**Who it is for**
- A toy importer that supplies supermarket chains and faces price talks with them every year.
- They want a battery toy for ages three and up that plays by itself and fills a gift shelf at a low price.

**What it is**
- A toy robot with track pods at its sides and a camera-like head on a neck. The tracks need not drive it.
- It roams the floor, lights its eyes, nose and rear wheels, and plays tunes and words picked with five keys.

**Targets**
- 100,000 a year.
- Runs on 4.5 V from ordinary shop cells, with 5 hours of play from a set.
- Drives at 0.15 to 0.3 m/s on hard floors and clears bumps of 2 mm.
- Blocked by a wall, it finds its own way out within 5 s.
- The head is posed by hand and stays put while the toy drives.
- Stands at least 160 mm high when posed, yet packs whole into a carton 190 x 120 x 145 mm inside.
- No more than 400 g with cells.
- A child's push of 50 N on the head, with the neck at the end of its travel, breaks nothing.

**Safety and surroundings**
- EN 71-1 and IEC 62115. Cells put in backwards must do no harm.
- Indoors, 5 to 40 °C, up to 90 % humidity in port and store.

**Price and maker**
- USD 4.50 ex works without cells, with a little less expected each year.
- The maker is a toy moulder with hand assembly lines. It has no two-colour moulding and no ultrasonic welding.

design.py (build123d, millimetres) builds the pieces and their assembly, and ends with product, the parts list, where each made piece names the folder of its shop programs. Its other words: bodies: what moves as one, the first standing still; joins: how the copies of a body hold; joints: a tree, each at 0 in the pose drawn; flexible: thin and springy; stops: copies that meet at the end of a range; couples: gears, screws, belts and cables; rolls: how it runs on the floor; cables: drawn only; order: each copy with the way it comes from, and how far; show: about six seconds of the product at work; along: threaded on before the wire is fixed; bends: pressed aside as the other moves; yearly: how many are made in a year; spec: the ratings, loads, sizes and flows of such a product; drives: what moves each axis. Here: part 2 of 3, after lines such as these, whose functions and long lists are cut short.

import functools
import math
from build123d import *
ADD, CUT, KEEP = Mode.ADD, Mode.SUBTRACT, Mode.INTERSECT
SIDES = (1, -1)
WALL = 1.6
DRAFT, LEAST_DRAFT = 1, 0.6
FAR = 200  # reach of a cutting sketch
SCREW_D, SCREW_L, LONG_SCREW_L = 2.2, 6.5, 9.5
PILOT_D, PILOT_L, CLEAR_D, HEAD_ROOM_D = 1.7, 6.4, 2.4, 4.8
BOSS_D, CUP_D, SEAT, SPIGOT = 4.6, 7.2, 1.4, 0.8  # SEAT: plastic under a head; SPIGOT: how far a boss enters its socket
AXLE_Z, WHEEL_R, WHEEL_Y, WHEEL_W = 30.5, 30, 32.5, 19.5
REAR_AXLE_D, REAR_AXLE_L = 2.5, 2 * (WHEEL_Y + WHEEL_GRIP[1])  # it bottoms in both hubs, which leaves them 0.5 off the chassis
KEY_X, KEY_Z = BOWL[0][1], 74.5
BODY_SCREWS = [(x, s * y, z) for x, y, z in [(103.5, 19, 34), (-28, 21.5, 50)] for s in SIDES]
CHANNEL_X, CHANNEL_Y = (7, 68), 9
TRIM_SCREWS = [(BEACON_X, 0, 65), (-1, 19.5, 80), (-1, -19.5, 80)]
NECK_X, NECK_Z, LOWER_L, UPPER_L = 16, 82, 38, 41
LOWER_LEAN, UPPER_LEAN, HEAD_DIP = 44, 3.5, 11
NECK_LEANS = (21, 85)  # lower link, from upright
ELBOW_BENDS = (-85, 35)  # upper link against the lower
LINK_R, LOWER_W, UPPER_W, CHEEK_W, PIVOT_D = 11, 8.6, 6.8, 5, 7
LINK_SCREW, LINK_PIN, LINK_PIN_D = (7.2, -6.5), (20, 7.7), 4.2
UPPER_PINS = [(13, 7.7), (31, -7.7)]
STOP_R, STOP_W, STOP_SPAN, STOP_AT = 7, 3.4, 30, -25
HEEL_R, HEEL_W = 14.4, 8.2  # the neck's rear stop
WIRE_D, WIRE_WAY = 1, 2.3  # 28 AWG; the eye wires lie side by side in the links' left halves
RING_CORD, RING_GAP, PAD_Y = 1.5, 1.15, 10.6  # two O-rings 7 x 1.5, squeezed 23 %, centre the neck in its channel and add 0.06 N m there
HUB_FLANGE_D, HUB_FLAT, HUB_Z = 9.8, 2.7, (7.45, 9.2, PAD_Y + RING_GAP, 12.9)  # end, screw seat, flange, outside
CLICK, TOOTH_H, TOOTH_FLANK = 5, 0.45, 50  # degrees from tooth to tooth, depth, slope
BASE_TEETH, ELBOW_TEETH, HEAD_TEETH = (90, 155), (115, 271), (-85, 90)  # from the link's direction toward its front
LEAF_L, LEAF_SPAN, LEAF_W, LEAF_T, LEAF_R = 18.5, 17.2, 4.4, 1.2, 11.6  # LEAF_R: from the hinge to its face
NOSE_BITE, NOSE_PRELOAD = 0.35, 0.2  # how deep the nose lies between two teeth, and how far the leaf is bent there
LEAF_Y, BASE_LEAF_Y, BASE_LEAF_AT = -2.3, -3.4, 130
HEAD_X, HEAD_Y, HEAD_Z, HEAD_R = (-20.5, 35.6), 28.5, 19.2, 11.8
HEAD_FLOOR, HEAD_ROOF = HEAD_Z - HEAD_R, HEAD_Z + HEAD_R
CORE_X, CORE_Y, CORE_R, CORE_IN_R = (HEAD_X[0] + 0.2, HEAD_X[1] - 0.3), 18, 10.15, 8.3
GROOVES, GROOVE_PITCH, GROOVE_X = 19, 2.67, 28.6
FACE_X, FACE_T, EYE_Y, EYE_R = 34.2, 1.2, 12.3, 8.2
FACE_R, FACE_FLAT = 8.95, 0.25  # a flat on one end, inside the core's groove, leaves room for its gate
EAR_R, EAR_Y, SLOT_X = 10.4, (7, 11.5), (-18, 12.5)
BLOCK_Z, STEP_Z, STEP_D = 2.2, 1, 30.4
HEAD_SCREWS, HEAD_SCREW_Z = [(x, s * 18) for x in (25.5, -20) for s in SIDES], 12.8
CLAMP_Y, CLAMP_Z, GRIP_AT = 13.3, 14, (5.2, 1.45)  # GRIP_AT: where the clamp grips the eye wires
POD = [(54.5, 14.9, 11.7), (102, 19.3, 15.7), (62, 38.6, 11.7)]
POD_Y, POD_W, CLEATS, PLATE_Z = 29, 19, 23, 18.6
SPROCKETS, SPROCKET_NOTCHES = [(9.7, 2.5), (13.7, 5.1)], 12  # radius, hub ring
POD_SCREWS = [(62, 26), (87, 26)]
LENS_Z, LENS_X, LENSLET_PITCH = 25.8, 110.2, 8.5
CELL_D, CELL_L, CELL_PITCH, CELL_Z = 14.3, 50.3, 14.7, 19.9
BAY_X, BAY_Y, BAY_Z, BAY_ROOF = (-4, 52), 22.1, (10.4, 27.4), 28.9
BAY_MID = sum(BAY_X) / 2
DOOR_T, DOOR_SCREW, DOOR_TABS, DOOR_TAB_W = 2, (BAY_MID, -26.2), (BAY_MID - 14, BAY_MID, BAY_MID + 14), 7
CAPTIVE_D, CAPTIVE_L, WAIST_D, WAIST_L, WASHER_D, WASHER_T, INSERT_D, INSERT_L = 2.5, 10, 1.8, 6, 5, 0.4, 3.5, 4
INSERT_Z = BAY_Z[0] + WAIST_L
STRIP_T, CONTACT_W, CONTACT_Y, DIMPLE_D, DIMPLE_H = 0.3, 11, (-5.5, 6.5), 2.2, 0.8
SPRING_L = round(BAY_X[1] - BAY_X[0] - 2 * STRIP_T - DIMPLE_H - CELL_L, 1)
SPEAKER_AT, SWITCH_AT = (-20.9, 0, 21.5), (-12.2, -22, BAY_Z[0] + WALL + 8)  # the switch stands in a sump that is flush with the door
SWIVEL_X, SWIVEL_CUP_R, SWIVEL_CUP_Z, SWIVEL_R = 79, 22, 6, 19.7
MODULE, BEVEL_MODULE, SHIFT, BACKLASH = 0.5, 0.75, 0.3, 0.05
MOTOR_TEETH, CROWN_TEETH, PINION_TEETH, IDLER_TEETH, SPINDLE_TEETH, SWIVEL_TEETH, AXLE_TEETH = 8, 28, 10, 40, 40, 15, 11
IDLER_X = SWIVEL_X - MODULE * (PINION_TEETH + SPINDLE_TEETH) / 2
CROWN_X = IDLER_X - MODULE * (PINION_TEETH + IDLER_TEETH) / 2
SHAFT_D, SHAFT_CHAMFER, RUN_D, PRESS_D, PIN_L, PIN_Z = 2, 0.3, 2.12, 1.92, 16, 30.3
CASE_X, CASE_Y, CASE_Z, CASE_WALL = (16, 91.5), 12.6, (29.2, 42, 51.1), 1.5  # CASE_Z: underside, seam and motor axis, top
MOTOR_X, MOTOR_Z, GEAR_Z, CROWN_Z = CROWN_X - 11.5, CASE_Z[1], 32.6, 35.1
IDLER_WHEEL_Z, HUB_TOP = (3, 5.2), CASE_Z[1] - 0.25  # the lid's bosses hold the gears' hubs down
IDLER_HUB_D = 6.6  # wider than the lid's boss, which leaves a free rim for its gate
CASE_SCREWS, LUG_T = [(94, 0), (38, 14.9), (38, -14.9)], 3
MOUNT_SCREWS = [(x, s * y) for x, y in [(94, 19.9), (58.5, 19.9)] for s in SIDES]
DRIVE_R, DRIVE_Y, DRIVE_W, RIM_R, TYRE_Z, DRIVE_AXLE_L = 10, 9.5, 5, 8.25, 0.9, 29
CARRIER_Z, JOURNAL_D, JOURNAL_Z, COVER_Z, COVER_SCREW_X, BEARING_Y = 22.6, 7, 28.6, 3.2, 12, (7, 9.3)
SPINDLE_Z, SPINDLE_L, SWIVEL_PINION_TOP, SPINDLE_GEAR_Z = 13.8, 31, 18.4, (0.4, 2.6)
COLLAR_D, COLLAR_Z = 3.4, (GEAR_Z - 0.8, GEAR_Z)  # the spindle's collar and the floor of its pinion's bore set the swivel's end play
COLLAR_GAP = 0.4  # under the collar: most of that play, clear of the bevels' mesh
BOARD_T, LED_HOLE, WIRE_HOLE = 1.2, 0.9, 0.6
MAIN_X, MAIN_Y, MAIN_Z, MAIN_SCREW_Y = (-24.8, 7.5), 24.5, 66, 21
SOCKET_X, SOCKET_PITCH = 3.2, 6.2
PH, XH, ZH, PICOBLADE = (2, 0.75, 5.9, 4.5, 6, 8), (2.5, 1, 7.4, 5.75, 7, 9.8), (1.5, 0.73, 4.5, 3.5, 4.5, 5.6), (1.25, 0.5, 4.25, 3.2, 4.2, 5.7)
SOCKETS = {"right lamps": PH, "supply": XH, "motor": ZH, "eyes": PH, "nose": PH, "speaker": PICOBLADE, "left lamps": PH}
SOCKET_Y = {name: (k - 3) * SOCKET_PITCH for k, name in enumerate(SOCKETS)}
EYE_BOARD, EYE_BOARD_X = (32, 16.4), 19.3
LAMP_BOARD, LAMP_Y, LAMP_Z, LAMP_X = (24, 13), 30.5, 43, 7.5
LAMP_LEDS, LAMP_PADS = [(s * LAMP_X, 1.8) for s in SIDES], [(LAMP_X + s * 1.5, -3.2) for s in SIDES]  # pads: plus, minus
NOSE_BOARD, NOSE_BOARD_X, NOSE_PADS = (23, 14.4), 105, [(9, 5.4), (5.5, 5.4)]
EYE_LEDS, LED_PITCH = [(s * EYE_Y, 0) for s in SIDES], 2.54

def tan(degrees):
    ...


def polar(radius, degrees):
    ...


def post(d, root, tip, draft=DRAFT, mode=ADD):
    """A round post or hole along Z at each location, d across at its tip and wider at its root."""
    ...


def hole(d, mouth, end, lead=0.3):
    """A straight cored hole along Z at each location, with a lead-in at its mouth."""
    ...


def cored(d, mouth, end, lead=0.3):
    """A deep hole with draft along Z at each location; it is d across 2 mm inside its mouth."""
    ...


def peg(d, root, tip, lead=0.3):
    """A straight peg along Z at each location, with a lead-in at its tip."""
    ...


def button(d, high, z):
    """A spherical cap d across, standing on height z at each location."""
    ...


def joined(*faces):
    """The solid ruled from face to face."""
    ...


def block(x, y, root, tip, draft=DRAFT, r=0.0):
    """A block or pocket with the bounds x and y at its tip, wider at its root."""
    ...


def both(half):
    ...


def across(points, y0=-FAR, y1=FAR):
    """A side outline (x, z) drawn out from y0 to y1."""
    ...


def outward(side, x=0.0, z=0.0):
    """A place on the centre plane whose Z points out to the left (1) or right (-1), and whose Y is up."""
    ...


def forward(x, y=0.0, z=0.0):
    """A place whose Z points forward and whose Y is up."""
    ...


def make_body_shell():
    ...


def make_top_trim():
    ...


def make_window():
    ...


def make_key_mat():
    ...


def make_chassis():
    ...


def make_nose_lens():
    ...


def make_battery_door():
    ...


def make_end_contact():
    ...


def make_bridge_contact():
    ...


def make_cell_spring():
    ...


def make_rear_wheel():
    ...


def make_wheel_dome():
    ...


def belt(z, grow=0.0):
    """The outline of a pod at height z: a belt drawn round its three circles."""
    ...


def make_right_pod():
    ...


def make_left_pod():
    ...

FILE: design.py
def make_right_pod_plate():
    face = PLATE_Z + 1.7
    with BuildPart() as plate:
        add(joined(belt(PLATE_Z, -WALL), belt(face, -WALL - 0.05)))
        for (x, y, _), (radius, ring) in zip(POD, SPROCKETS):
            with BuildPart(mode=Mode.PRIVATE) as sprocket:
                with BuildSketch(Plane.XZ):
                    with BuildLine():
                        Polyline((0, face + 2), (0, face), (radius, face), (radius - 0.1, face + 1.2),
                                 (ring + 0.4, face + 2), (ring + 0.3, face + 1.5), (ring - 0.3, face + 1.5), (ring - 0.4, face + 2), close=True)
                    make_face()
                revolve(axis=Axis.Z)
                with BuildSketch(Plane.XY.offset(face)):
                    with PolarLocations(radius, SPROCKET_NOTCHES):
                        SlotOverall(0.32 * radius, 0.14 * radius)
                extrude(amount=3, mode=CUT)
            with Locations((x, y)):
                add(sprocket.part)
                post(1.5 * radius, PLATE_Z, face - 0.3, 10, CUT)
                post(5.4, face, PLATE_Z, 3)
        with Locations(*[(x, y) for x, y, _ in POD]):
            peg(3.04, PLATE_Z, PLATE_Z - 3)
    return plate.part


def make_left_pod_plate():
    with BuildPart() as plate:
        mirror(make_right_pod_plate(), about=Plane.XY)
    return plate.part


# ---------------------------------------------------------------- neck: X along a link, Y to its front, Z to the left

def stadium(x0, x1, radius, z):
    with BuildSketch(Plane.XY.offset(z)) as outline:
        with Locations(((x0 + x1) / 2, 0)):
            SlotCenterToCenter(x1 - x0, 2 * radius)
    return outline.sketch.face()


def link_form(length, rows, side):
    """Half a link through rows of radius and z."""
    return joined(*(stadium(0, length, radius, side * z) for radius, z in rows))


def wire_way(x, first, last):
    """A window for the eye wires in a left half's rim, between two angles about x."""
    section = Face(Wire.make_polygon([(r, 0, z) for r, z in [(8, 0), (12, 0), (12, WIRE_WAY), (8, WIRE_WAY)]]))
    return Pos(x, 0) * Rot(0, 0, first) * Solid.revolve(section, last - first, Axis.Z)


def click_teeth(x, resting, band):
    """Cuts a band of teeth into a right half's rim round x, with a gap at the angle where the leaf rests. They run out in the bevel."""
    half = (TOOTH_H + 0.05) / tan(TOOTH_FLANK)
    gap = joined(*(Face(Wire.make_polygon([(r - TOOTH_H, 0, z), (r + 0.05, -half, z), (r + 0.05, half, z)])) for r, z in [(LINK_R, 0), (LINK_R - 0.11, -7)]))
    first = band[0] + (resting - band[0]) % CLICK
    count = int((band[1] - first) // CLICK) + 1
    with Locations((x, 0)), PolarLocations(0, count, first, count * CLICK):
        add(gap, mode=CUT)


def fork(side):
    """The gap in the lower link that takes the upper one; its front wall is the longer."""
    return block((FORK_X[0], 60), both(15), 0, side * FORK_W) + block((FORK_X[1], 59), (-14, 0), 0, side * FORK_W)


LOWER_WAY, UPPER_WAYS = (0, 85, 152), [(0, 160, 250), (UPPER_L, -58, 52)]  # pivot x and two angles
LOWER_ROOM, FORK_X, FORK_W = 6.5, (LOWER_L - 8, LOWER_L - 12.5), CHEEK_W + 0.25
PEG_END = -2  # where the elbow's two pegs meet


def heel():
    """The lug under the lower link that stops it leaning back."""
    face = 180 - NECK_LEANS[0]
    plans = [[(*polar(r, face + turn), z) for r, turn in [(LINK_R - 2, less), (HEEL_R - less / 4, less), (HEEL_R - less / 4, 7 - less), (LINK_R - 2, 34 - less)]]
             for z, less in [(0, 0), (HEEL_W, 0.5)]]
    return joined(*(Face(Wire.make_polygon(plan)) for plan in plans))


def stop_arc(x, z, first, last, wide):
    """The outline of the elbow's stop lug, or of its slot, between two angles about x."""
    with BuildSketch(Plane.XY.offset(z)) as outline:
        with BuildLine(mode=Mode.PRIVATE):
            arc = CenterArc((x, 0), STOP_R, STOP_AT + first - STOP_SPAN / 2, last - first + STOP_SPAN)
        SlotArc(arc, wide)
    return outline.sketch.face()


def elbow_leaf_seats(side):
    """The two posts in the lower link that hold the ends of the elbow's click leaf."""
    face = LOWER_L - LEAF_R
    return [block((face - LEAF_T - 1.3, face + 0.95), (s * (LEAF_SPAN / 2 + 0.05), s * (LINK_R - 0.8)), side * (LOWER_ROOM + 0.1), 0, LEAST_DRAFT) for s in SIDES]


def lower_link_half(side):
    with BuildPart() as half:
        add(link_form(LOWER_L, [(LINK_R, 0), (LINK_R - 0.06, 4.3), (LINK_R - 1.4, LOWER_W)], side))
        if side > 0:  # heel and wire way
            add(heel())
            add(wire_way(*LOWER_WAY), mode=CUT)
        else:
            click_teeth(0, BASE_LEAF_AT, BASE_TEETH)
        add(link_form(LOWER_L, [(LINK_R - WALL, 0), (LINK_R - WALL - 0.1, CHEEK_W - 0.2), (LINK_R - 2.4, LOWER_ROOM)], side), mode=CUT)
        add(fork(side), mode=CUT)
        add(joined(stadium(11.5, 21, 5, side * LOWER_W), stadium(11.5, 21, 4.4, side * (LOWER_W - 0.85))), mode=CUT)
        with Locations((LOWER_L, 0)):
            post(15.4, side * (LOWER_W - 0.5), side * (LOWER_W + 0.4), 20)  # spoked boss
            post(7.2, side * (LOWER_W + 0.5), side * (LOWER_W - 0.2), 10, CUT)
            post(5.8, side * (LOWER_W - 0.5), side * (LOWER_W + 0.4), 10)
            with PolarLocations(0, 6):
                add(block((4.5, 7), both(0.4), side * (LOWER_W + 0.5), side * (LOWER_W - 0.1), 10), mode=CUT)
        # thrust face, elbow peg, stop lug, leaf seats, base pivot and locating pin
        with Locations((LOWER_L, 0)):
            post(2 * STOP_R - STOP_W + 0.3, side * LOWER_ROOM, side * FORK_W, 3)
            post(PIVOT_D - 0.1, side * FORK_W, PEG_END + side * 0.3, LEAST_DRAFT)
            post(PIVOT_D - 0.6, PEG_END + side * 0.3, PEG_END, 40)
        add(joined(stop_arc(LOWER_L, side * LOWER_ROOM, 0, 0, STOP_W + 0.05), stop_arc(LOWER_L, side * WIRE_WAY, 0, 0, STOP_W - 0.05)))
        add(elbow_leaf_seats(side))
        post(HUB_FLANGE_D + 1, side * (LOWER_W - 0.5), side * (CHANNEL_Y - 0.02), 10)
        post(BOSS_D, side * LOWER_ROOM, 0)
        with BuildSketch(Plane.XY.offset(side * CHANNEL_Y)):
            Circle(PIVOT_D / 2 + 0.05)
            with Locations((HUB_FLAT + 0.05, 0)):
                Rectangle(5, 10, align=(Align.MIN, Align.CENTER), mode=CUT)
        extrude(amount=-side * (CHANNEL_Y - HUB_Z[0]), mode=CUT)
        cored(PILOT_D, side * HUB_Z[0], side * 1)
        with Locations(LINK_PIN):
            post(LINK_PIN_D, side * (LOWER_ROOM + 0.3), 0)
            peg(2, 0, -2.8) if side > 0 else cored(2.1, 0, -4.5)
        if side > 0:
            with Locations(LINK_SCREW):
                post(BOSS_D + 1.4, LOWER_ROOM + 0.3, 0)
                cored(PILOT_D, 0, PILOT_L)
            with Locations((LOWER_L, 0)):
                cored(PILOT_D, PEG_END, PEG_END + PILOT_L + 1)
        else:
            add(block((LOWER_L - LEAF_R - LEAF_T, LOWER_L - LEAF_R + 0.05), both(LEAF_L / 2 + 0.03), 0, LEAF_Y - LEAF_W / 2, LEAST_DRAFT), mode=CUT)
            with Locations(LINK_SCREW):
                post(CUP_D - 0.4, -LOWER_ROOM - 0.3, 0)
                post(HEAD_ROOM_D - 0.4, -LOWER_W, -SEAT, LEAST_DRAFT, CUT)
                hole(CLEAR_D, -SEAT, 0, 0)
            with Locations((LOWER_L, 0)):
                post(HEAD_ROOM_D - 0.3, -LOWER_W - 1, PEG_END - SEAT, mode=CUT)
                hole(CLEAR_D, -CHEEK_W, 0, 0)
    return half.part


def make_lower_link_left():
    return lower_link_half(1)


def make_lower_link_right():
    return lower_link_half(-1)


def make_neck_hub():
    end, seat, flange, top = HUB_Z
    with BuildPart() as hub:
        post(HUB_FLANGE_D - 0.1, flange, top, 2)
        post(PIVOT_D - 0.04, flange, end + 0.3, LEAST_DRAFT)
        post(PIVOT_D - 0.54, end + 0.3, end, 40)
        add(block((HUB_FLAT, 5), both(5), end, CHANNEL_Y + 0.1, 0), mode=CUT)
        post(HEAD_ROOM_D - 0.3, top, seat, 2, CUT)
        hole(CLEAR_D, seat, end, 0)
    return hub.part


def make_click_leaf():
    """X along it, Z toward the teeth from its face. It is drawn straight; fitted, it bows by its preload."""
    tip = LEAF_R - LINK_R + NOSE_BITE + NOSE_PRELOAD
    tip_w, root_w = ((TOOTH_H - NOSE_BITE + h) / tan(TOOTH_FLANK) for h in (0, tip))
    with BuildPart() as leaf:
        add(block(both(LEAF_L / 2), both(LEAF_W / 2), -LEAF_T, 0, 0))
        add(across([(-root_w, 0), (root_w, 0), (tip_w, tip), (-tip_w, tip)], *both(LEAF_W / 2)))
    return leaf.part


UPPER_ROOM, SHOULDER_X, TRUNNION_Z = 5, LINK_R + 0.5, 9.9


def upper_link_half(side):
    with BuildPart() as half:
        add(link_form(UPPER_L, [(LINK_R, 0), (LINK_R - 0.04, 3), (LINK_R - 1.4, UPPER_W)], side))
        # the shoulder over the fork's cheek: straight at the back, round at the front
        post(2 * SHOULDER_X - 0.2, side * 9, side * CHEEK_W, mode=CUT)
        add([block((-15, x), (-15, y), side * 9, side * CHEEK_W) for x, y in [(SHOULDER_X, 0), (6.5, 15)]], mode=CUT)
        if side > 0:
            add([wire_way(*way) for way in UPPER_WAYS], mode=CUT)
        else:
            click_teeth(0, 180 + LOWER_LEAN - UPPER_LEAN, ELBOW_TEETH)
            click_teeth(UPPER_L, HEAD_DIP - UPPER_LEAN, HEAD_TEETH)
        add(link_form(UPPER_L, [(LINK_R - WALL, 0), (LINK_R - WALL - 0.1, CHEEK_W - WALL)], side), mode=CUT)
        add(joined(stadium(SHOULDER_X + 10.5, UPPER_L, LINK_R - 2.2, side * 3), stadium(SHOULDER_X + 10.5, UPPER_L, LINK_R - 3, side * UPPER_ROOM)), mode=CUT)
        add(joined(stadium(16.8, 24.5, 3.3, side * UPPER_W), stadium(16.8, 24.5, 2.7, side * (UPPER_W - 0.7))), mode=CUT)
        # the stop lug's slot and its curb, eye, trunnion and pins
        swing = 0.7 - ELBOW_BENDS[1], -0.7 - ELBOW_BENDS[0]
        extrude(stop_arc(0, side * WIRE_WAY, *swing, STOP_W + 2.8), amount=1.3, dir=(0, 0, side))
        extrude(stop_arc(0, side * CHEEK_W, *swing, STOP_W + 0.2), amount=CHEEK_W - WIRE_WAY, dir=(0, 0, -side), mode=CUT)
        post(PIVOT_D + 2.6, side * (CHEEK_W - 1), 0)
        cored(PIVOT_D + 0.2, 0, side * CHEEK_W, 0)
        hole(PIVOT_D + 0.15, side * CHEEK_W, side * (CHEEK_W - 1))
        with Locations((UPPER_L, 0)):
            peg(PIVOT_D, side * (UPPER_W - 0.5), side * TRUNNION_Z)
            if side > 0:
                post(BOSS_D, UPPER_ROOM, 0)
                cored(PILOT_D, 0, TRUNNION_Z - 1.5)
            else:
                post(CUP_D - 0.4, -UPPER_ROOM, 0)
                post(HEAD_ROOM_D - 0.3, -TRUNNION_Z, -SEAT, mode=CUT)
                hole(CLEAR_D, -SEAT, 0, 0)
        with Locations(*UPPER_PINS):
            post(LINK_PIN_D, side * (UPPER_ROOM + 0.1), 0)
            peg(2, 0, -2.8) if side > 0 else cored(2.1, 0, -4)
    return half.part


def make_upper_link_left():
    return upper_link_half(1)


def make_upper_link_right():
    return upper_link_half(-1)


# ---------------------------------------------------------------- head: about its hinge, X forward

def head_cover(way):
    """The plate that wraps the head from above (1) or below (-1) to the seam at the back."""
    rear, front = HEAD_X
    outer, inner = HEAD_Z + way * HEAD_R, HEAD_Z + way * (HEAD_R - WALL)
    with BuildPart() as cover:
        with BuildSketch(Plane.XZ):
            with BuildLine():
                Polyline((rear, outer), (front - 0.3, outer), (front, inner), (rear, inner))
                TangentArc((rear, inner), (rear - HEAD_R + WALL, HEAD_Z), tangent=(-1, 0))
                TangentArc((rear, outer), (rear - HEAD_R, HEAD_Z), tangent=(-1, 0))
                Line((rear - HEAD_R, HEAD_Z), (rear - HEAD_R + WALL, HEAD_Z))
            make_face()
        extrude(amount=HEAD_Y + 1, both=True)
        add(block((-40, front), both(HEAD_Y - 0.1), HEAD_Z, outer + way * 0.1, r=1), mode=KEEP)
    return cover.part


def crest(inset):
    """The cambered panel on top of the head."""
    with BuildPart() as panel:
        add(block((-21 + inset, 26 - inset), both(19.5 - inset), HEAD_ROOF - 0.5 - inset, HEAD_ROOF + 4, 18, 4.5 - inset))
        with BuildSketch(Plane.XZ):
            with BuildLine():
                top = ThreePointArc(*[(x, HEAD_ROOF + h - inset) for x, h in [(-25, 0.3), (8, 2.8), (30, 1.3)]])
                Polyline(top @ 1, (30, 50), (-25, 50), top @ 0)
            make_face()
        extrude(amount=FAR, both=True, mode=CUT)
        if not inset:
            fillet(max((f for f in panel.faces() if f.normal_at().Z > 0.8), key=lambda f: f.area).edges(), 0.7)
    return panel.part


def make_head_top():
    ceiling, scoop = HEAD_ROOF - WALL, ((-17, 5), both(8))
    with BuildPart() as hollow:  # under the crest
        add(crest(WALL))
        add(block((scoop[0][0] - 3, scoop[0][1] + 3), both(11), HEAD_ROOF + 4, ceiling - 1, 3), mode=CUT)
        with Locations(*HEAD_SCREWS):
            post(CUP_D + 0.4, HEAD_ROOF + 4, ceiling - 1, 3, CUT)
    with BuildPart() as top:
        add([head_cover(1), crest(0)])
        add(hollow.part, mode=CUT)
        add(block(*scoop, HEAD_ROOF + 4, HEAD_ROOF + 0.2, 25, 1), mode=CUT)
        with Locations((-7, 0)), GridLocations(3.6, 0, 5, 1):  # ribs in the scoop
            add(block(both(0.6), both(8.6), HEAD_ROOF, HEAD_ROOF + 0.8, 15))
        with Locations((16, 0)):  # a ring with six ticks
            post(9, HEAD_ROOF + 4, HEAD_ROOF + 2.05, 10, CUT)
            post(6.6, HEAD_ROOF + 1.8, HEAD_ROOF + 2.7, 10)
            with PolarLocations(0, 6):
                add(block((5.4, 7), both(0.45), HEAD_ROOF + 4, HEAD_ROOF + 1.9, 10), mode=CUT)
        with Locations(*HEAD_SCREWS):
            post(CUP_D - 0.2, ceiling, ceiling - 1.8)
            post(BOSS_D, ceiling, HEAD_SCREW_Z, LEAST_DRAFT)
            cored(PILOT_D, HEAD_SCREW_Z, ceiling - 2)
    return top.part


def head_tub(grow):
    """The hollow in the block under the head."""
    return block((-13.8 - grow, 15.3 + grow), both(14.6 + grow), HEAD_FLOOR + WALL, BLOCK_Z + 1.5 - grow, 17, 0.6)


def neck_slot(foot):
    return block(SLOT_X, both(EAR_Y[0] - 0.05), foot, HEAD_FLOOR + WALL, LEAST_DRAFT)


def make_head_bottom():
    deck = HEAD_FLOOR + WALL
    with BuildPart() as ear:
        with Locations(outward(1)):
            post(2 * EAR_R, EAR_Y[0] - 1, EAR_Y[1] + 1, 0)
        add(block(both(EAR_R - 0.1), (EAR_Y[0] - 1, EAR_Y[1]), BLOCK_Z + 0.5, 0, 2))
        with BuildSketch(Plane.YZ):
            with BuildLine():
                Polyline((EAR_Y[1] - 0.1, -6), (EAR_Y[1] + 0.1, BLOCK_Z + 0.5), (EAR_Y[0], BLOCK_Z + 0.5), (EAR_Y[0] + 0.15, -EAR_R - 0.2))
                ThreePointArc((EAR_Y[0] + 0.15, -EAR_R - 0.2), (10.2, -9.2), (EAR_Y[1] - 0.1, -6))
            make_face()
        extrude(amount=FAR, both=True, mode=KEEP)
    with BuildPart() as bottom:
        add(head_cover(-1))
        add(block((-15, 16.5), both(15.8), HEAD_FLOOR + 0.5, BLOCK_Z, 17, 1.5))
        post(STEP_D, BLOCK_Z + 0.5, STEP_Z, 17)
        add([ear.part, ear.part.mirror(Plane.XZ)])
        add(head_tub(0), mode=CUT)
        add(neck_slot(STEP_Z - 0.1), mode=CUT)
        # trunnion seats, clamp bosses and screw cups
        with Locations((0, CLAMP_Y), (0, -CLAMP_Y)):
            post(BOSS_D, BLOCK_Z + 1, CLAMP_Z)
            cored(PILOT_D, CLAMP_Z, CLAMP_Z - PILOT_L)
        with Locations(outward(1)):
            Cylinder(PIVOT_D / 2 + 0.1, 2 * TRUNNION_Z + 0.5, mode=CUT)
        add(block(both(PIVOT_D / 2 + 0.1), both(TRUNNION_Z + 0.25), deck, 0), mode=CUT)
        with Locations(*HEAD_SCREWS):
            post(CUP_D - 0.2, deck - 0.5, HEAD_SCREW_Z + SPIGOT)
            post(HEAD_ROOM_D - 0.3, HEAD_FLOOR, HEAD_SCREW_Z - SEAT, mode=CUT)
            hole(BOSS_D + 0.15, HEAD_SCREW_Z + SPIGOT, HEAD_SCREW_Z, 0)
            hole(CLEAR_D, HEAD_FLOOR, HEAD_SCREW_Z, 0)
    return bottom.part


def make_head_clamp():
    with BuildPart() as clamp:
        add(block(both(3.6), both(CLAMP_Y + 2.8), CLAMP_Z, CLAMP_Z + WALL, 2, 2))
        add([block(both(3.1), (s * (UPPER_W + 1.4), s * (TRUNNION_Z - 0.2)), CLAMP_Z, 1, LEAST_DRAFT) for s in SIDES])
        with Locations((0, LEAF_Y)):  # a box in which the click leaf lies on its two ends
            for end in (CLAMP_Z + WALL, LEAF_R):
                add(block(both(LEAF_L / 2 + 1.05), both(LEAF_W / 2 + 1.05), CLAMP_Z, end))
            add([block(both(half), both(LEAF_W / 2 + 0.05), LEAF_R, z) for half, z in [(LEAF_L / 2 + 0.03, LEAF_R + LEAF_T), (LEAF_SPAN / 2, CLAMP_Z)]], mode=CUT)
        # a finger that grips the eye wires against that box
        add(block((2, GRIP_AT[0] + 2), (GRIP_AT[1] + 0.45 * WIRE_D, GRIP_AT[1] + 2.4), CLAMP_Z, CLAMP_Z + WALL, 0, 0.6))
        with Locations(outward(1)):  # saddles that keep the trunnions in their seats
            Cylinder(PIVOT_D / 2 + 0.1, 2 * CLAMP_Y, mode=CUT)
        add(block(both(4), both(CLAMP_Y), 0, 2, 0), mode=CUT)
        with Locations((0, CLAMP_Y), (0, -CLAMP_Y)):
            hole(CLEAR_D, CLAMP_Z, CLAMP_Z + WALL, 0)
    return clamp.part

def core_section(grooves):
    """A section through the core's wall, with the groove that holds the face; Y is the radius."""
    rear, front = CORE_X
    ribbed = [(GROOVE_X - k * GROOVE_PITCH + dx, CORE_R - dr) for k in range(grooves) for dx, dr in [(0.7, 0), (0.5, 0.85), (-0.5, 0.85), (-0.7, 0)]]
    back = FACE_X - FACE_T - 0.1
    with BuildSketch() as section:
        with BuildLine():
            Polyline((rear, CORE_IN_R), (back - 0.1, CORE_IN_R), (back, 9.1), (FACE_X + 0.05, 9.1), (FACE_X + 0.15, 8.4),
                     (front, 8.4), (front - 0.1, CORE_R - 0.5), (front - 0.7, CORE_R), *ribbed, (rear, CORE_R))
            for r in (CORE_R, CORE_IN_R):
                RadiusArc((rear - r, 0), (rear, r), r)
            Line((rear - CORE_R, 0), (rear - CORE_IN_R, 0))
        make_face()
    return section.sketch.face()


def make_head_core():
    """The upper half of the ribbed core; turned over it is the lower half."""
    flank = Pos(0, CORE_Y) * Solid.revolve(core_section(GROOVES), 90, Axis.X)
    with BuildPart() as core:
        extrude(Rot(90, 0, 0) * core_section(0), amount=CORE_Y, both=True)
        add([flank, flank.mirror(Plane.XZ)])
        # window, slot for the eye board and ways for the screws
        add(block((-13, 15.5), both(CORE_Y - 1), CORE_IN_R - 1, CORE_R + 1, 0, 2), mode=CUT)
        add([block((x, x + 1), both(9), CORE_IN_R + 0.3, CORE_IN_R - 1.5, 2) for x in (EYE_BOARD_X - 1.1, EYE_BOARD_X + BOARD_T + 0.1)])
        add([block((EYE_BOARD_X - 1, EYE_BOARD_X + 2), (s * (EYE_BOARD[0] / 2 + 0.15), s * (EYE_BOARD[0] / 2 + 1.2)), CORE_IN_R + 0.3, CORE_IN_R - 2, 2) for s in SIDES])
        with Locations(*HEAD_SCREWS):
            hole(CUP_D + 0.1, CORE_R, 5, 0)
    return core.part


def make_face_plate():
    """Z forward from its front, X across."""
    with BuildPart() as eye:
        with BuildSketch(Plane.XZ):
            with BuildLine():
                Polyline((4.4, -3.2), (7.5, 0.5), (EYE_R - 0.1, 0.5), (EYE_R, 0), (EYE_R - 0.1, -FACE_T), (5, -4.4), (3.7, -4.4))
                TangentArc((0, -1.7), (4.4, -3.2), tangent=(1, 0))
                TangentArc((0, -2.9), (3.7, -4.4), tangent=(1, 0))
                Line((0, -1.7), (0, -2.9))
            make_face()
        revolve(axis=Axis.Z)
    dots = [(s * (EYE_Y + x), y) for s in SIDES for x, y in (polar(10.4, a) for a in [*range(-45, 46, 15), *range(135, 226, 15)])]
    with BuildPart() as face:
        extrude(stadium(-CORE_Y, CORE_Y, FACE_R, 0), amount=-FACE_T)
        split(bisect_by=Plane.YZ.offset(CORE_Y + FACE_R - FACE_FLAT), keep=Keep.BOTTOM)
        with GridLocations(2 * EYE_Y, 0, 2, 1):
            hole(2 * EYE_R - 0.6, 0, -FACE_T, 0)
            add(eye.part)
        with Locations(*dots):
            post(0.6, 0, -0.3, 35, CUT)
    return face.part


# ---------------------------------------------------------------- drive

PRESSURE = math.radians(20)


def half_tooth(module, count, shift, radius):
    """Half the angle, in radians, that an involute tooth takes at a radius."""
    slope = math.acos(min(module * count / 2 * math.cos(PRESSURE) / radius, 1))
    return (math.pi / 2 + 2 * shift * math.tan(PRESSURE) - BACKLASH / module) / count + math.tan(PRESSURE) - PRESSURE - math.tan(slope) + slope


def spur(module, count, shift, z, turn=0.0):
    """The outline of an involute gear at height z, with a tooth at the angle turn."""
    pitch = module * count / 2
    root, tip = pitch + (shift - 1.25) * module, pitch + (shift + (0.8 if shift > 0 else 1)) * module
    start = max(root, pitch * math.cos(PRESSURE))
    edges = []
    for k in range(count):
        def at(radius, way, tooth=k):
            return Vector(*polar(radius, turn + 360 * tooth / count + way * math.degrees(half_tooth(module, count, shift, radius))), z)
        edges += [Edge.make_three_point_arc(*(at(r, way) for r in (start, (start + tip) / 2, tip))) for way in SIDES]
        edges += [Edge.make_line(at(root, way), at(start, way)) for way in SIDES if start > root]
        edges += [Edge.make_line(at(tip, -1), at(tip, 1)), Edge.make_line(at(root, 1), at(root, -1, k + 1))]
    return Face(Wire(edges))


def crown_tooth(module, count, pinion, radii, z):
    """One tooth of a crown on +X, pitch plane at z: at each radius it is the rack that the pinion meshes with there."""
    sections = []
    for radius in radii:
        rolling = radius * pinion / count
        slope = math.tan(math.acos(min(module * pinion / 2 * math.cos(PRESSURE) / rolling, 0.99)))
        half = math.pi * radius / count - rolling * half_tooth(module, pinion, SHIFT, rolling) - BACKLASH
        line = module * pinion / 2 - rolling
        corners = [(half + (line - h) * slope, z + h) for h in ((-SHIFT - 1.25) * module, (0.85 - SHIFT) * module)]
        sections.append(Face(Wire.make_polygon([(radius, s * w, h) for s, (w, h) in zip((1, 1, -1, -1), corners + corners[::-1])])))
    return joined(*sections)


def make_motor_pinion():
    with BuildPart() as pinion:
        extrude(spur(MODULE, MOTOR_TEETH, SHIFT, 0), amount=4, dir=(0, 0, 1))
        hole(SHAFT_D - 0.06, 0, 4, 0.15)
    return pinion.part


def make_crown_gear():
    pitch = MOTOR_Z - MODULE * MOTOR_TEETH / 2 - CROWN_Z
    root = pitch - (SHIFT + 1.2) * MODULE
    with BuildPart() as gear:
        extrude(spur(MODULE, PINION_TEETH, SHIFT, 0, 180 / PINION_TEETH), amount=3, dir=(0, 0, 1))
        post(16.2, 3, root, 0)
        with PolarLocations(0, CROWN_TEETH, 180 / CROWN_TEETH):
            add(crown_tooth(MODULE, CROWN_TEETH, MOTOR_TEETH, (6.9, 7.4, 7.9), pitch))
        post(4, root, HUB_TOP - CROWN_Z)
        hole(RUN_D, 0, HUB_TOP - CROWN_Z, 0.2)
    return gear.part


def make_idler_gear():
    low, high = IDLER_WHEEL_Z
    with BuildPart() as gear:
        extrude(spur(MODULE, PINION_TEETH, SHIFT, 0, 180 / PINION_TEETH), amount=low, dir=(0, 0, 1))
        extrude(spur(MODULE, IDLER_TEETH, -SHIFT, low), amount=high - low, dir=(0, 0, 1))
        post(IDLER_HUB_D, high, HUB_TOP - GEAR_Z)
        hole(RUN_D, 0, HUB_TOP - GEAR_Z, 0.2)
    return gear.part


def make_spindle_gear():
    low, high = SPINDLE_GEAR_Z
    with BuildPart() as gear:
        extrude(spur(MODULE, SPINDLE_TEETH, -SHIFT, low), amount=high - low, dir=(0, 0, 1))
        post(4.4, low, 0)
        post(3.8, high, 6)
        hole(PRESS_D, 0, 6, 0.2)
    return gear.part


def bevel_back(count, mate):
    """How far a bevel gear's teeth reach from its apex along its axis."""
    return round(BEVEL_MODULE * (mate / 2 + 1.35 * count / math.hypot(count, mate)), 1)


def bevel(count, mate, turn, end):
    """A straight bevel gear along +Z from its apex, with a tooth at the angle turn, on a disc that reaches to end."""
    cone = math.atan2(count, mate)
    teeth = count / math.cos(cone)  # of the spur gear on its back cone
    pitch, back = BEVEL_MODULE * teeth / 2, bevel_back(count, mate)
    root, start, tip = pitch - 1.25 * BEVEL_MODULE, pitch * math.cos(PRESSURE), pitch + BEVEL_MODULE
    sections = []
    for z in (BEVEL_MODULE * mate / 3, back):
        def at(radius, way, tooth):
            heel_z = BEVEL_MODULE * mate / 2 - (radius - pitch) * math.sin(cone)
            half = math.degrees(half_tooth(BEVEL_MODULE, teeth, 0, radius)) / math.cos(cone)
            return Vector(*polar(radius * math.cos(cone) * z / heel_z, turn + 360 * tooth / count + way * half), z)
        edges = []
        for k in range(count):
            edges += [Edge.make_three_point_arc(*(at(r, way, k) for r in (start, (start + tip) / 2, tip))) for way in SIDES]
            edges += [Edge.make_line(at(root, way, k), at(start, way, k)) for way in SIDES]
            edges += [Edge.make_line(at(tip, -1, k), at(tip, 1, k)), Edge.make_line(at(root, 1, k), at(root, -1, k + 1))]
        sections.append(Face(Wire(edges)))
    outside = round(2 * tip * math.cos(cone), 1)
    with BuildPart() as gear:
        add(joined(*sections))
        post(outside, 0, end, 0, KEEP)
        post(outside, back, end, 0)
    return gear.part


def make_swivel_pinion():
    """Z up from the drive axle."""
    disc, top = bevel_back(SWIVEL_TEETH, AXLE_TEETH) + 0.9, SWIVEL_PINION_TOP - DRIVE_R
    with BuildPart() as pinion:
        add(bevel(SWIVEL_TEETH, AXLE_TEETH, -90, disc))
        post(4.6, disc, top)
        hole(PRESS_D, top, SPINDLE_Z - DRIVE_R, 0.2)
    return pinion.part


def make_axle_crown():
    """Z along the axle to the right, from the swivel's axis."""
    end = BEARING_Y[0] - 0.15
    with BuildPart() as crown:
        add(bevel(AXLE_TEETH, SWIVEL_TEETH, 90 + 180 / AXLE_TEETH, end))
        post(3.7, 4, 0)
        hole(PRESS_D, end, 0, 0.2)
    return crown.part


def shaft(d, length):
    with BuildPart() as rod:
        post(d, 0, length, 0)
        chamfer(rod.edges().filter_by(GeomType.CIRCLE), SHAFT_CHAMFER)
    return rod.part


def make_spindle():
    with BuildPart() as spindle:
        add(shaft(SHAFT_D, SPINDLE_L))
        post(COLLAR_D, *(z - SPINDLE_Z for z in COLLAR_Z), 0)
    return spindle.part


def make_drive_axle():
    return shaft(SHAFT_D, DRIVE_AXLE_L)


def make_rear_axle():
    return shaft(REAR_AXLE_D, REAR_AXLE_L)


def make_drive_wheel():
    with BuildPart() as wheel:
        post(2 * RIM_R, TYRE_Z, DRIVE_W, LEAST_DRAFT)
        post(2 * RIM_R + 1.6, TYRE_Z, 0, 0)  # flange for the tyre
        post(2 * RIM_R - 2.6, DRIVE_W, 1.4, 2, CUT)
        post(4.6, 1.4, DRIVE_W, 2)
        hole(PRESS_D, 0, DRIVE_W, 0.2)
    return wheel.part


def make_tyre():
    with BuildPart() as tyre:
        post(2 * DRIVE_R, TYRE_Z, DRIVE_W, 0)
        fillet(tyre.edges().filter_by(GeomType.CIRCLE), 0.6)
        hole(2 * RIM_R - 0.4, TYRE_Z, DRIVE_W)
    return tyre.part


def axle_bearings(root):
    """The two half bearings of the drive axle, in the carrier or its cover."""
    add([block(both(2.4), (s * BEARING_Y[0], s * (BEARING_Y[1] - 0.15)), root, DRIVE_R, LEAST_DRAFT) for s in SIDES])
    with Locations(outward(1, 0, DRIVE_R)):
        Cylinder(RUN_D / 2, 2 * DRIVE_Y + 1, mode=CUT)


def make_swivel_carrier():
    ceiling = CARRIER_Z - CASE_WALL
    with BuildPart() as carrier:
        post(2 * SWIVEL_R - 0.4, DRIVE_R, CARRIER_Z)
        post(2 * SWIVEL_R - 3.1, DRIVE_R, ceiling, mode=CUT)
        peg(JOURNAL_D, CARRIER_Z, JOURNAL_Z, 0.4)
        post(5, ceiling, SWIVEL_PINION_TOP + 0.1)
        axle_bearings(ceiling)
        with GridLocations(2 * COVER_SCREW_X, 0, 2, 1):
            post(BOSS_D, ceiling, DRIVE_R - SPIGOT)
            cored(PILOT_D, DRIVE_R - SPIGOT, ceiling - 1)
        hole(RUN_D, SWIVEL_PINION_TOP + 0.1, JOURNAL_Z)
    return carrier.part


def make_swivel_cover():
    floor = COVER_Z + 1.3
    with BuildPart() as cover:
        post(2 * SWIVEL_R - 0.25, DRIVE_R, COVER_Z)
        fillet(cover.edges().group_by(Axis.Z)[0], 1.2)
        post(2 * SWIVEL_R - 2.9, DRIVE_R, floor, mode=CUT)
        add([block(both(9), (s * (DRIVE_Y - 0.2), s * (DRIVE_Y + DRIVE_W + 0.6)), COVER_Z - 1, floor + 0.1, 0, 1) for s in SIDES], mode=CUT)
        axle_bearings(floor)
        with GridLocations(2 * COVER_SCREW_X, 0, 2, 1):
            post(CUP_D, floor, DRIVE_R)
            post(HEAD_ROOM_D - 0.2, COVER_Z, DRIVE_R - SPIGOT - SEAT, mode=CUT)
            hole(BOSS_D + 0.2, DRIVE_R, DRIVE_R - SPIGOT, 0)
            hole(CLEAR_D, COVER_Z, DRIVE_R, 0)
    return cover.part


def case_plan(z, inset):
    """The gear case's outline; it has its full size at the seam."""
    grow = -inset
    with BuildSketch(Plane.XY.offset(z)) as plan:
        with Locations((sum(CASE_X) / 2, 0)):
            Rectangle(CASE_X[1] - CASE_X[0] + 2 * grow, 2 * (CASE_Y + grow))
        fillet(plan.vertices().group_by(Axis.X)[-1], 9 + grow)
    return plan.sketch.face()


def motor_ways():
    """Room in the gear case's walls for the motor's two bosses and its terminals."""
    with BuildPart() as ways:
        with Locations(forward(0, 0, MOTOR_Z)):
            post(MOTOR_BOSS + 0.05, CASE_X[0] - 1, MOTOR_X + 2, 0)
        add(block((CASE_X[0] - 1, CASE_X[0] + 2), both(8), MOTOR_Z - 1.5, MOTOR_Z + 1.5, 0))
    return ways.part


def motor_seats(root, flat_z):
    """The wall that carries the motor's nose, and ribs on its flat."""
    add(block((MOTOR_X + 0.15, MOTOR_X + 1.4), both(CASE_Y - 1), root, MOTOR_Z, LEAST_DRAFT))
    add([block((x, x + 1), both(6), root, flat_z, 2) for x in (MOTOR_X - 17, MOTOR_X - 5)])
    add(motor_ways(), mode=CUT)


def make_gearbox_base():
    under_z, seam, _ = CASE_Z
    floor = under_z + CASE_WALL
    with BuildPart() as base:
        with Locations((SWIVEL_X, 0)):  # the swivel's cup
            post(2 * SWIVEL_CUP_R - 0.5, under_z, SWIVEL_CUP_Z, LEAST_DRAFT)
            post(2 * SWIVEL_CUP_R + 0.8, under_z, floor, 0)
        with BuildSketch(Plane.XY.offset(under_z)):
            add(case_plan(0, -0.2))
            for x, y in MOUNT_SCREWS + CASE_SCREWS:
                with Locations(((x + (SWIVEL_X if y and x > 50 else x)) / 2, y / 2)):
                    reach = Vector((x - SWIVEL_X) * (y != 0 and x > 50), y)
                    SlotOverall(reach.length + 5.4, 5.4, rotation=math.degrees(math.atan2(reach.Y, reach.X))) if y else Circle(2.7)
        extrude(amount=CASE_WALL)
        add(joined(case_plan(floor, -0.15), case_plan(seam, 0)))
        with Locations(*CASE_SCREWS):
            post(BOSS_D + 1, floor, seam, LEAST_DRAFT)
            cored(PILOT_D, seam, floor + 1)
        add(joined(case_plan(floor, CASE_WALL), case_plan(seam, CASE_WALL - 0.15)), mode=CUT)
        motor_seats(floor, MOTOR_Z - MOTOR_FLATS / 2)
        with Locations((SWIVEL_X, 0)):
            post(2 * SWIVEL_R + 0.8, SWIVEL_CUP_Z, under_z, LEAST_DRAFT, CUT)
            post(JOURNAL_D + 3.2, under_z, CARRIER_Z)
            cored(JOURNAL_D + 0.3, CARRIER_Z, under_z)
            post(5, floor, COLLAR_Z[0] - COLLAR_GAP)
            hole(RUN_D, under_z, GEAR_Z)
        for x, top in [(IDLER_X, GEAR_Z), (CROWN_X, CROWN_Z)]:
            with Locations((x, 0)):
                post(3.9, floor, top)
                hole(SHAFT_D + 0.04, top, PIN_Z, 0.2)
        with Locations(*MOUNT_SCREWS):
            hole(CLEAR_D, under_z, floor, 0)
    return base.part


def make_gearbox_lid():
    _, seam, top = CASE_Z
    ceiling = top - CASE_WALL + 0.15
    with BuildPart() as lid:
        add(joined(case_plan(seam, 0), case_plan(top, 0.15)))
        fillet(lid.edges().group_by(Axis.Z)[-1], 1)
        with Locations(*CASE_SCREWS):
            post(BOSS_D + 1, seam, seam + LUG_T)
            hole(CLEAR_D, seam, seam + LUG_T, 0)
        add(joined(case_plan(seam, CASE_WALL - 0.15), case_plan(ceiling, CASE_WALL)), mode=CUT)
        motor_seats(ceiling, MOTOR_Z + MOTOR_FLATS / 2)
        with Locations((SWIVEL_X, 0), (IDLER_X, 0), (CROWN_X, 0)):
            post(4.4, ceiling, seam)
            hole(RUN_D, seam, PIN_Z + PIN_L + 0.4)
            cored(1.5, PIN_Z + PIN_L + 0.4, ceiling, 0)
    return lid.part


# ---------------------------------------------------------------- boards

def board(x, y, *holes):
    """A bare board between the bounds x and y; holes: a diameter and its places."""
    with BuildPart() as laminate:
        add(block(x, y, 0, BOARD_T, 0, 1))
        for d, places in holes:
            with Locations(*places):
                hole(d, 0, BOARD_T, 0)
    return laminate.part


def pairs(places, pitch):
    return [(x + s * pitch / 2, y) for x, y in places for s in SIDES]


def make_main_board():
    sockets = [(d, pairs([(SOCKET_X, SOCKET_Y[name])], pitch)) for name, (pitch, d, *_) in SOCKETS.items()]
    return board(MAIN_X, both(MAIN_Y), (CLEAR_D, [(KEY_X, s * MAIN_SCREW_Y) for s in SIDES]), *sockets)


def make_eye_board():
    return board(*(both(v / 2) for v in EYE_BOARD), (LED_HOLE, pairs(EYE_LEDS, LED_PITCH)), (PH[1], pairs([(0, 0)], PH[0])))


def make_nose_board():
    return board(*(both(v / 2) for v in NOSE_BOARD), (WIRE_HOLE, NOSE_PADS))


def make_lamp_board():
    return board(*(both(v / 2) for v in LAMP_BOARD), (CLEAR_D, [(0, 0)]), (LED_HOLE, pairs(LAMP_LEDS, LED_PITCH)), (WIRE_HOLE, LAMP_PADS))


# ---------------------------------------------------------------- bought parts

MOTOR_D, MOTOR_FLATS, MOTOR_L, MOTOR_BOSS, MOTOR_TAB_Y = 20.1, 15.1, 25, 6.1, 6.6  # size 130
SPEAKER_D, SPEAKER_H = 28, 5
SWITCH_L, SWITCH_W, SWITCH_H, SWITCH_TRAVEL, SWITCH_PITCH = 12.7, 6.9, 8, 4, 4.7


def make_screw(length):
    with BuildPart() as screw:
        with BuildSketch(Plane.XZ):
            with BuildLine():
                Polyline((1.4, 1.8), (0, 1.8), (0, -length), (0.2, -length), (SCREW_D / 2, 1.76 - length), (SCREW_D / 2, 0), (2.1, 0), (2.1, 1))
                TangentArc((2.1, 1), (1.4, 1.8), tangent=(0, 1))
            make_face()
        revolve(axis=Axis.Z)
        with PolarLocations(0, 2, 0, 180):  # cross recess
            add(across([(-1.15, 1.8), (1.15, 1.8), (0.3, 0.6), (-0.3, 0.6)], -0.25, 0.25), mode=CUT)
    return screw.part


def make_door_screw():
    with BuildPart() as screw:
        post(5, 0, 2.1, 0)
        fillet(screw.edges().group_by(Axis.Z)[-1], 1)
        post(WAIST_D, 0, -WAIST_L, 0)
        peg(CAPTIVE_D, -WAIST_L, -CAPTIVE_L)
        with PolarLocations(0, 2, 0, 180):  # cross recess
            add(across([(-1.4, 2.1), (1.4, 2.1), (0.35, 0.7), (-0.35, 0.7)], -0.3, 0.3), mode=CUT)
    return screw.part


def make_retaining_washer():
    with BuildPart() as washer:
        post(WASHER_D, 0, WASHER_T, 0)
        hole(WAIST_D + 0.05, 0, WASHER_T, 0)
    return washer.part


def make_door_insert():
    with BuildPart() as insert:
        post(INSERT_D, 0, -INSERT_L, 0)
        hole(CAPTIVE_D, 0, -INSERT_L, 0)
    return insert.part


def make_gear_pin():
    with BuildPart() as pin:
        post(SHAFT_D, 0, PIN_L, 0)
        chamfer(pin.edges().filter_by(GeomType.CIRCLE), 0.2)
    return pin.part


def make_friction_ring():
    with BuildPart() as ring:
        Torus((PIVOT_D + RING_CORD) / 2, RING_CORD / 2)
    return ring.part


def make_cell():
    with BuildPart() as cell:
        post(CELL_D, 0, CELL_L - 1.2, 0)
        chamfer(cell.edges().filter_by(GeomType.CIRCLE), 0.4)
        post(5.1, CELL_L - 1.2, CELL_L, 0)
    return cell.part


def make_led(d, high):
    with BuildPart() as led:
        post(d, 0, high - d / 2, 0)
        button(d, d / 2, high - d / 2)
        post(d + 0.8, 0, 1, 0)
        with GridLocations(LED_PITCH, 0, 2, 1):
            add(block(both(0.25), both(0.25), 0, -4, 0))
    return led.part


def make_motor():
    with BuildPart() as motor:
        for less, front, rear in [(0, 0, 5 - MOTOR_L), (1, 5 - MOTOR_L, -MOTOR_L)]:  # can and end cap
            with BuildSketch(Plane.XY.offset(front)):
                Circle((MOTOR_D - less) / 2)
                Rectangle(MOTOR_D, MOTOR_FLATS - less, mode=KEEP)
            extrude(amount=rear - front)
        fillet(motor.faces().sort_by(Axis.Z)[-1].edges(), 0.9)
        post(MOTOR_BOSS, -MOTOR_L - 1.5, 1.6, 0)
        hole(SHAFT_D + 0.04, 1.6, -2.6, 0)
        with GridLocations(2 * MOTOR_TAB_Y, 0, 2, 1):
            add(block(both(0.2), both(1), -MOTOR_L, -MOTOR_L - 3, 0))
    return motor.part


def make_motor_shaft():
    with BuildPart() as rod:
        post(SHAFT_D, -2.5, 9, 0)
        chamfer(rod.edges().group_by(Axis.Z)[-1], 0.2)
    return rod.part


def make_speaker():
    with BuildPart() as speaker:  # it sounds toward +Z
        with BuildSketch(Plane.XZ):
            with BuildLine():
                Polyline((0, -0.9), (4.9, -1.8), (11.2, -0.4), (12, -0.4), (12, 0), (SPEAKER_D / 2, 0),
                         (SPEAKER_D / 2, -1.1), (11.7, -1.1), (11.4, -3.1), (6.75, -3.1), (6.75, -SPEAKER_H), (0, -SPEAKER_H), close=True)
            make_face()
        revolve(axis=Axis.Z)
        add(block(both(2.6), (-10.7, -7.1), -3.1, -3.8, 0))  # terminals
    return speaker.part


def make_switch_body():
    with BuildPart() as body:
        add(block(both(SWITCH_L / 2), both(SWITCH_W / 2), 0, SWITCH_H, 0))
        add(block(both(2.1 + SWITCH_TRAVEL / 2), both(1.6), SWITCH_H - 1, SWITCH_H, 0), mode=CUT)
        with GridLocations(SWITCH_PITCH, 0, 3, 1):
            add(block(both(0.6), both(0.2), 0, -3.2, 0))
    return body.part


def make_switch_lever():
    with BuildPart() as lever:
        with Locations((-SWITCH_TRAVEL / 2, 0)):
            add(block(both(2), both(1.5), SWITCH_H - 0.95, SWITCH_H + 4, 0))
    return lever.part


def make_socket(series):
    _, _, long, wide, high, _ = series
    with BuildPart() as socket:
        add(block(both(long / 2), both(wide / 2), 0, -high, 0))
        add([block(both(long / 2 - 0.55), both(wide / 2 - 0.55), -1.5, -high, 0), block(both(0.6), (0, wide), -2.5, -high, 0)], mode=CUT)  # with its keyway
    return socket.part


def make_plug(series):
    _, _, long, wide, high, mated = series
    with BuildPart() as plug:
        add(block(both(long / 2 - 0.57), both(wide / 2 - 0.57), -1.5, -high, 0))
        add([block(both(0.55), (0, wide / 2 - 0.05), -2.6, -high, 0), block(both(long / 2 - 0.05), both(wide / 2 - 0.05), -high, -mated, 0)])
    return plug.part


# ---------------------------------------------------------------- places

def link_place(at, lean):
    return Location(Plane(at, x_dir=(math.sin(math.radians(lean)), 0, math.cos(math.radians(lean))), z_dir=(0, 1, 0)))


def leaf_place(link, x, angle, y):
    """The place of a click leaf that lies at an angle round a link's hinge at x."""
    return link * Pos(x, 0, y) * Rot(0, 0, angle) * Location(Plane((LEAF_R, 0, 0), x_dir=(0, -1, 0), z_dir=(-1, 0, 0)))


def spot(place, x=0.0, y=0.0, z=0.0):
    """Where a point of a placed piece lies in the product."""
    return [round(v, 3) for v in (place * Pos(x, y, z)).position]


FLIP = Rot(180, 0, 0)
LOWER = link_place((NECK_X, 0, NECK_Z), LOWER_LEAN)
UPPER = link_place(spot(LOWER, LOWER_L), UPPER_LEAN)
HEAD = Pos(*spot(UPPER, UPPER_L)) * Rot(0, HEAD_DIP, 0)
EYES = HEAD * forward(EYE_BOARD_X, 0, HEAD_Z)
SWIVEL = Pos(SWIVEL_X, 0, 0)
MOTOR = forward(MOTOR_X, 0, MOTOR_Z)
SPEAKER, SWITCH = Pos(*SPEAKER_AT) * FLIP, Pos(*SWITCH_AT) * FLIP
NOSE_LAMP = forward(NOSE_BOARD_X, 0, LENS_Z)
WHEELS = [outward(s, 0, AXLE_Z) * Pos(0, 0, WHEEL_Y) for s in SIDES]
DRIVE_WHEELS = [outward(s, SWIVEL_X, DRIVE_R) * Pos(0, 0, DRIVE_Y) for s in SIDES]
LAMPS = [outward(s, 0, LAMP_Z) * Pos(0, 0, LAMP_Y) for s in SIDES]
LEFT_POD, RIGHT_POD = (outward(-1) * Pos(0, 0, -s * POD_Y) for s in SIDES)
BAY_ENDS = [Pos(BAY_MID, 0, CELL_Z) * Rot(0, 0, turn) * forward(BAY_X[0] - BAY_MID) for turn in (0, 180)]
SPRINGS = [BAY_ENDS[k == 0] * Pos(k * CELL_PITCH, 0, STRIP_T) for k in (1, 0, -1)]
CELLS = [place * Pos(0, 0, SPRING_L) for place in SPRINGS]
RINGS = [LOWER * Pos(0, 0, s * (PAD_Y + RING_GAP / 2)) for s in SIDES]
BASE_LEAF = leaf_place(LOWER, 0, BASE_LEAF_AT, BASE_LEAF_Y)
LEAVES = [BASE_LEAF, leaf_place(LOWER, LOWER_L, 180, LEAF_Y), leaf_place(UPPER, UPPER_L, HEAD_DIP - UPPER_LEAN, LEAF_Y)]
PLUGS = {name: Pos(SOCKET_X, y, MAIN_Z) for name, y in SOCKET_Y.items()}
LAMP_PLUGS = [*(PLUGS[name] for name, series in SOCKETS.items() if series == PH), EYES]
SCREWS = {
    "body": [Pos(x, y, z - SPIGOT - SEAT) * FLIP for x, y, z in BODY_SCREWS],
    "trim": [Pos(x, y, z - SEAT) * FLIP for x, y, z in TRIM_SCREWS],
    "board": [Pos(KEY_X, s * MAIN_SCREW_Y, MAIN_Z) * FLIP for s in SIDES],
    "mount": [Pos(x, y, CASE_Z[0] + CASE_WALL) for x, y in MOUNT_SCREWS],
    "lamp": [place * Pos(0, 0, BOARD_T) for place in LAMPS],
    "pod": [outward(s, x, z) * Pos(0, 0, POD_Y + SPIGOT + WALL) for s in SIDES for x, z in POD_SCREWS],
    "swivel": [SWIVEL * Pos(s * COVER_SCREW_X, 0, DRIVE_R - SPIGOT - SEAT) * FLIP for s in SIDES],
    "lower": [LOWER * Pos(*LINK_SCREW, -SEAT) * FLIP, LOWER * Pos(LOWER_L, 0, PEG_END - SEAT) * FLIP],
    "hub": [LOWER * turn * Pos(0, 0, HUB_Z[1]) for turn in (Rot(), FLIP)],
    "upper": [UPPER * Pos(UPPER_L, 0, -SEAT) * FLIP],
    "clamp": [HEAD * Pos(0, s * CLAMP_Y, CLAMP_Z + WALL) for s in SIDES],
    "head": [HEAD * Pos(x, y, HEAD_SCREW_Z - SEAT) * FLIP for x, y in HEAD_SCREWS],
}

if __name__ == "__main__":
    screw, long_screw, pin, cell = make_screw(SCREW_L), make_screw(LONG_SCREW_L), make_gear_pin(), make_cell()
    wheel, dome, drive_wheel, tyre = make_rear_wheel(), make_wheel_dome(), make_drive_wheel(), make_tyre()
    hub, core, lamp_board, socket, plug = make_neck_hub(), make_head_core(), make_lamp_board(), make_socket(PH), make_plug(PH)
    end_contact, bridge_contact, leaf = make_end_contact(), make_bridge_contact(), make_click_leaf()
    eye_led, wheel_led, spring, ring = make_led(5, 8.6), make_led(3, 5.16), make_cell_spring(), make_friction_ring()
    assembly = Compound(children=[
        Location() * make_chassis(),  # Chassis-1
        Location() * make_body_shell(),  # Body shell-1
        Location() * make_top_trim(),  # Top trim-1
        Location() * make_window(),  # Window-1
        Pos(KEY_X, 0, 0) * make_key_mat(),  # Key mat-1
        Pos(0, 0, MAIN_Z) * make_main_board(),  # Main board-1
        *[place * socket for place in LAMP_PLUGS],  # Socket
        *[place * plug for place in LAMP_PLUGS],  # Plug
        PLUGS["supply"] * make_socket(XH),  # Supply socket-1
        PLUGS["supply"] * make_plug(XH),  # Supply plug-1
        PLUGS["motor"] * make_socket(ZH),  # Motor socket-1
        PLUGS["motor"] * make_plug(ZH),  # Motor plug-1
        PLUGS["speaker"] * make_socket(PICOBLADE),  # Speaker socket-1
        PLUGS["speaker"] * make_plug(PICOBLADE),  # Speaker plug-1
        forward(LENS_X, 0, LENS_Z) * make_nose_lens(),  # Nose lens-1
        NOSE_LAMP * make_nose_board(),  # Nose board-1
        Location() * make_battery_door(),  # Battery door-1
        Pos(*DOOR_SCREW, BAY_Z[0]) * FLIP * make_door_screw(),  # Door screw-1
        Pos(*DOOR_SCREW, INSERT_Z - WASHER_T) * make_retaining_washer(),  # Retaining washer-1
        Pos(*DOOR_SCREW, INSERT_Z) * FLIP * make_door_insert(),  # Door insert-1
        *[place * cell for place in CELLS],  # Cell
        *[end * Pos(CELL_PITCH, 0, 0) * end_contact for end in BAY_ENDS],  # End contact
        *[end * Pos(-CELL_PITCH / 2, 0, 0) * bridge_contact for end in BAY_ENDS],  # Bridge contact
        *[place * spring for place in SPRINGS],  # Cell spring
        SPEAKER * make_speaker(),  # Speaker-1
        SWITCH * make_switch_body(),  # Switch body-1
        SWITCH * make_switch_lever(),  # Switch lever-1
        *[place * lamp_board for place in LAMPS],  # Lamp board
        *[place * Pos(*LAMP_LEDS[0], BOARD_T) * wheel_led for place in LAMPS],  # Red LED
        *[place * Pos(*LAMP_LEDS[1], BOARD_T) * wheel_led for place in LAMPS],  # Blue LED
        outward(1, 0, AXLE_Z) * Pos(0, 0, -REAR_AXLE_L / 2) * make_rear_axle(),  # Rear axle-1
        *[place * wheel for place in WHEELS],  # Rear wheel
        *[place * dome for place in WHEELS],  # Wheel dome
        LEFT_POD * make_left_pod(),  # Left pod-1
        RIGHT_POD * make_right_pod(),  # Right pod-1
        LEFT_POD * make_left_pod_plate(),  # Left pod plate-1
        RIGHT_POD * make_right_pod_plate(),  # Right pod plate-1
        Location() * make_gearbox_base(),  # Gearbox base-1
        Location() * make_gearbox_lid(),  # Gearbox lid-1
        MOTOR * make_motor(),  # Motor-1
        MOTOR * make_motor_shaft(),  # Motor shaft-1
        MOTOR * Pos(0, 0, 2.6) * make_motor_pinion(),  # Motor pinion-1
        Pos(CROWN_X, 0, CROWN_Z) * make_crown_gear(),  # Crown gear-1
        Pos(IDLER_X, 0, GEAR_Z) * make_idler_gear(),  # Idler gear-1
        *[Pos(x, 0, PIN_Z) * pin for x in (IDLER_X, CROWN_X)],  # Gear pin
        SWIVEL * Pos(0, 0, GEAR_Z) * make_spindle_gear(),  # Spindle gear-1
        SWIVEL * Pos(0, 0, SPINDLE_Z) * make_spindle(),  # Spindle-1
        SWIVEL * Pos(0, 0, DRIVE_R) * make_swivel_pinion(),  # Swivel pinion-1
        SWIVEL * make_swivel_carrier(),  # Swivel carrier-1
        SWIVEL * make_swivel_cover(),  # Swivel cover-1
        outward(1, SWIVEL_X, DRIVE_R) * Pos(0, 0, -DRIVE_AXLE_L / 2) * make_drive_axle(),  # Drive axle-1
        outward(-1, SWIVEL_X, DRIVE_R) * make_axle_crown(),  # Axle crown-1
        *[place * drive_wheel for place in DRIVE_WHEELS],  # Drive wheel
        *[place * tyre for place in DRIVE_WHEELS],  # Tyre
        LOWER * make_lower_link_left(),  # Lower link left-1
        LOWER * make_lower_link_right(),  # Lower link right-1
        *[LOWER * turn * hub for turn in (Rot(), FLIP)],  # Neck hub
        *[place * ring for place in RINGS],  # Friction ring
        *[place * leaf for place in LEAVES],  # Click leaf
        UPPER * make_upper_link_left(),  # Upper link left-1
        UPPER * make_upper_link_right(),  # Upper link right-1
        HEAD * make_head_bottom(),  # Head bottom-1
        HEAD * make_head_top(),  # Head top-1
        HEAD * make_head_clamp(),  # Head clamp-1
        *[HEAD * Pos(0, 0, HEAD_Z) * turn * core for turn in (FLIP, Rot())],  # Head core
        HEAD * forward(FACE_X, 0, HEAD_Z) * make_face_plate(),  # Face-1
        EYES * make_eye_board(),  # Eye board-1
        *[EYES * Pos(*at, BOARD_T) * eye_led for at in EYE_LEDS],  # Eye LED
        *[place * screw for places in SCREWS.values() for place in places],  # Screw
        *[Pos(x, y, CASE_Z[1] + LUG_T) * long_screw for x, y in CASE_SCREWS],  # Gearbox screw
    ])


def made(name, material, finish, **more):
    return {name: {"folder": name.lower().replace(" ", "_"), "material": material, "finish": finish, **more}}


def screws(*groups):
    """The names of the screws of these groups."""
    kinds = [kind for kind, places in SCREWS.items() for _ in places]
    return [f"Screw-{k + 1}" for k, kind in enumerate(kinds) if kind in groups]


def copies(name, count=2):
    return [f"{name}-{k + 1}" for k in range(count)]


def way(place, x=0.0, y=0.0, z=0.0):
    """Where a direction of a placed piece points in the product."""
    return [round(b - a, 3) for a, b in zip(spot(place), spot(place, x, y, z))]


def put(names, toward=None, travel=0, **more):
    return {"put": [names] if isinstance(names, str) else names, **({"from": toward, "travel": travel} if toward else {}), **more}


def hinge(name, on, moves, at, axis, **more):
    return {"name": name, "type": "hinge", "on": on, "moves": moves, "at": at, "axis": axis, **more}


def tilt_stop(x, z):
    """How far the upper link swings from square under the head until it meets the slot's end at x, z."""
    return math.degrees(math.atan2(z, abs(x)) + math.acos(LINK_R / math.hypot(x, z)))
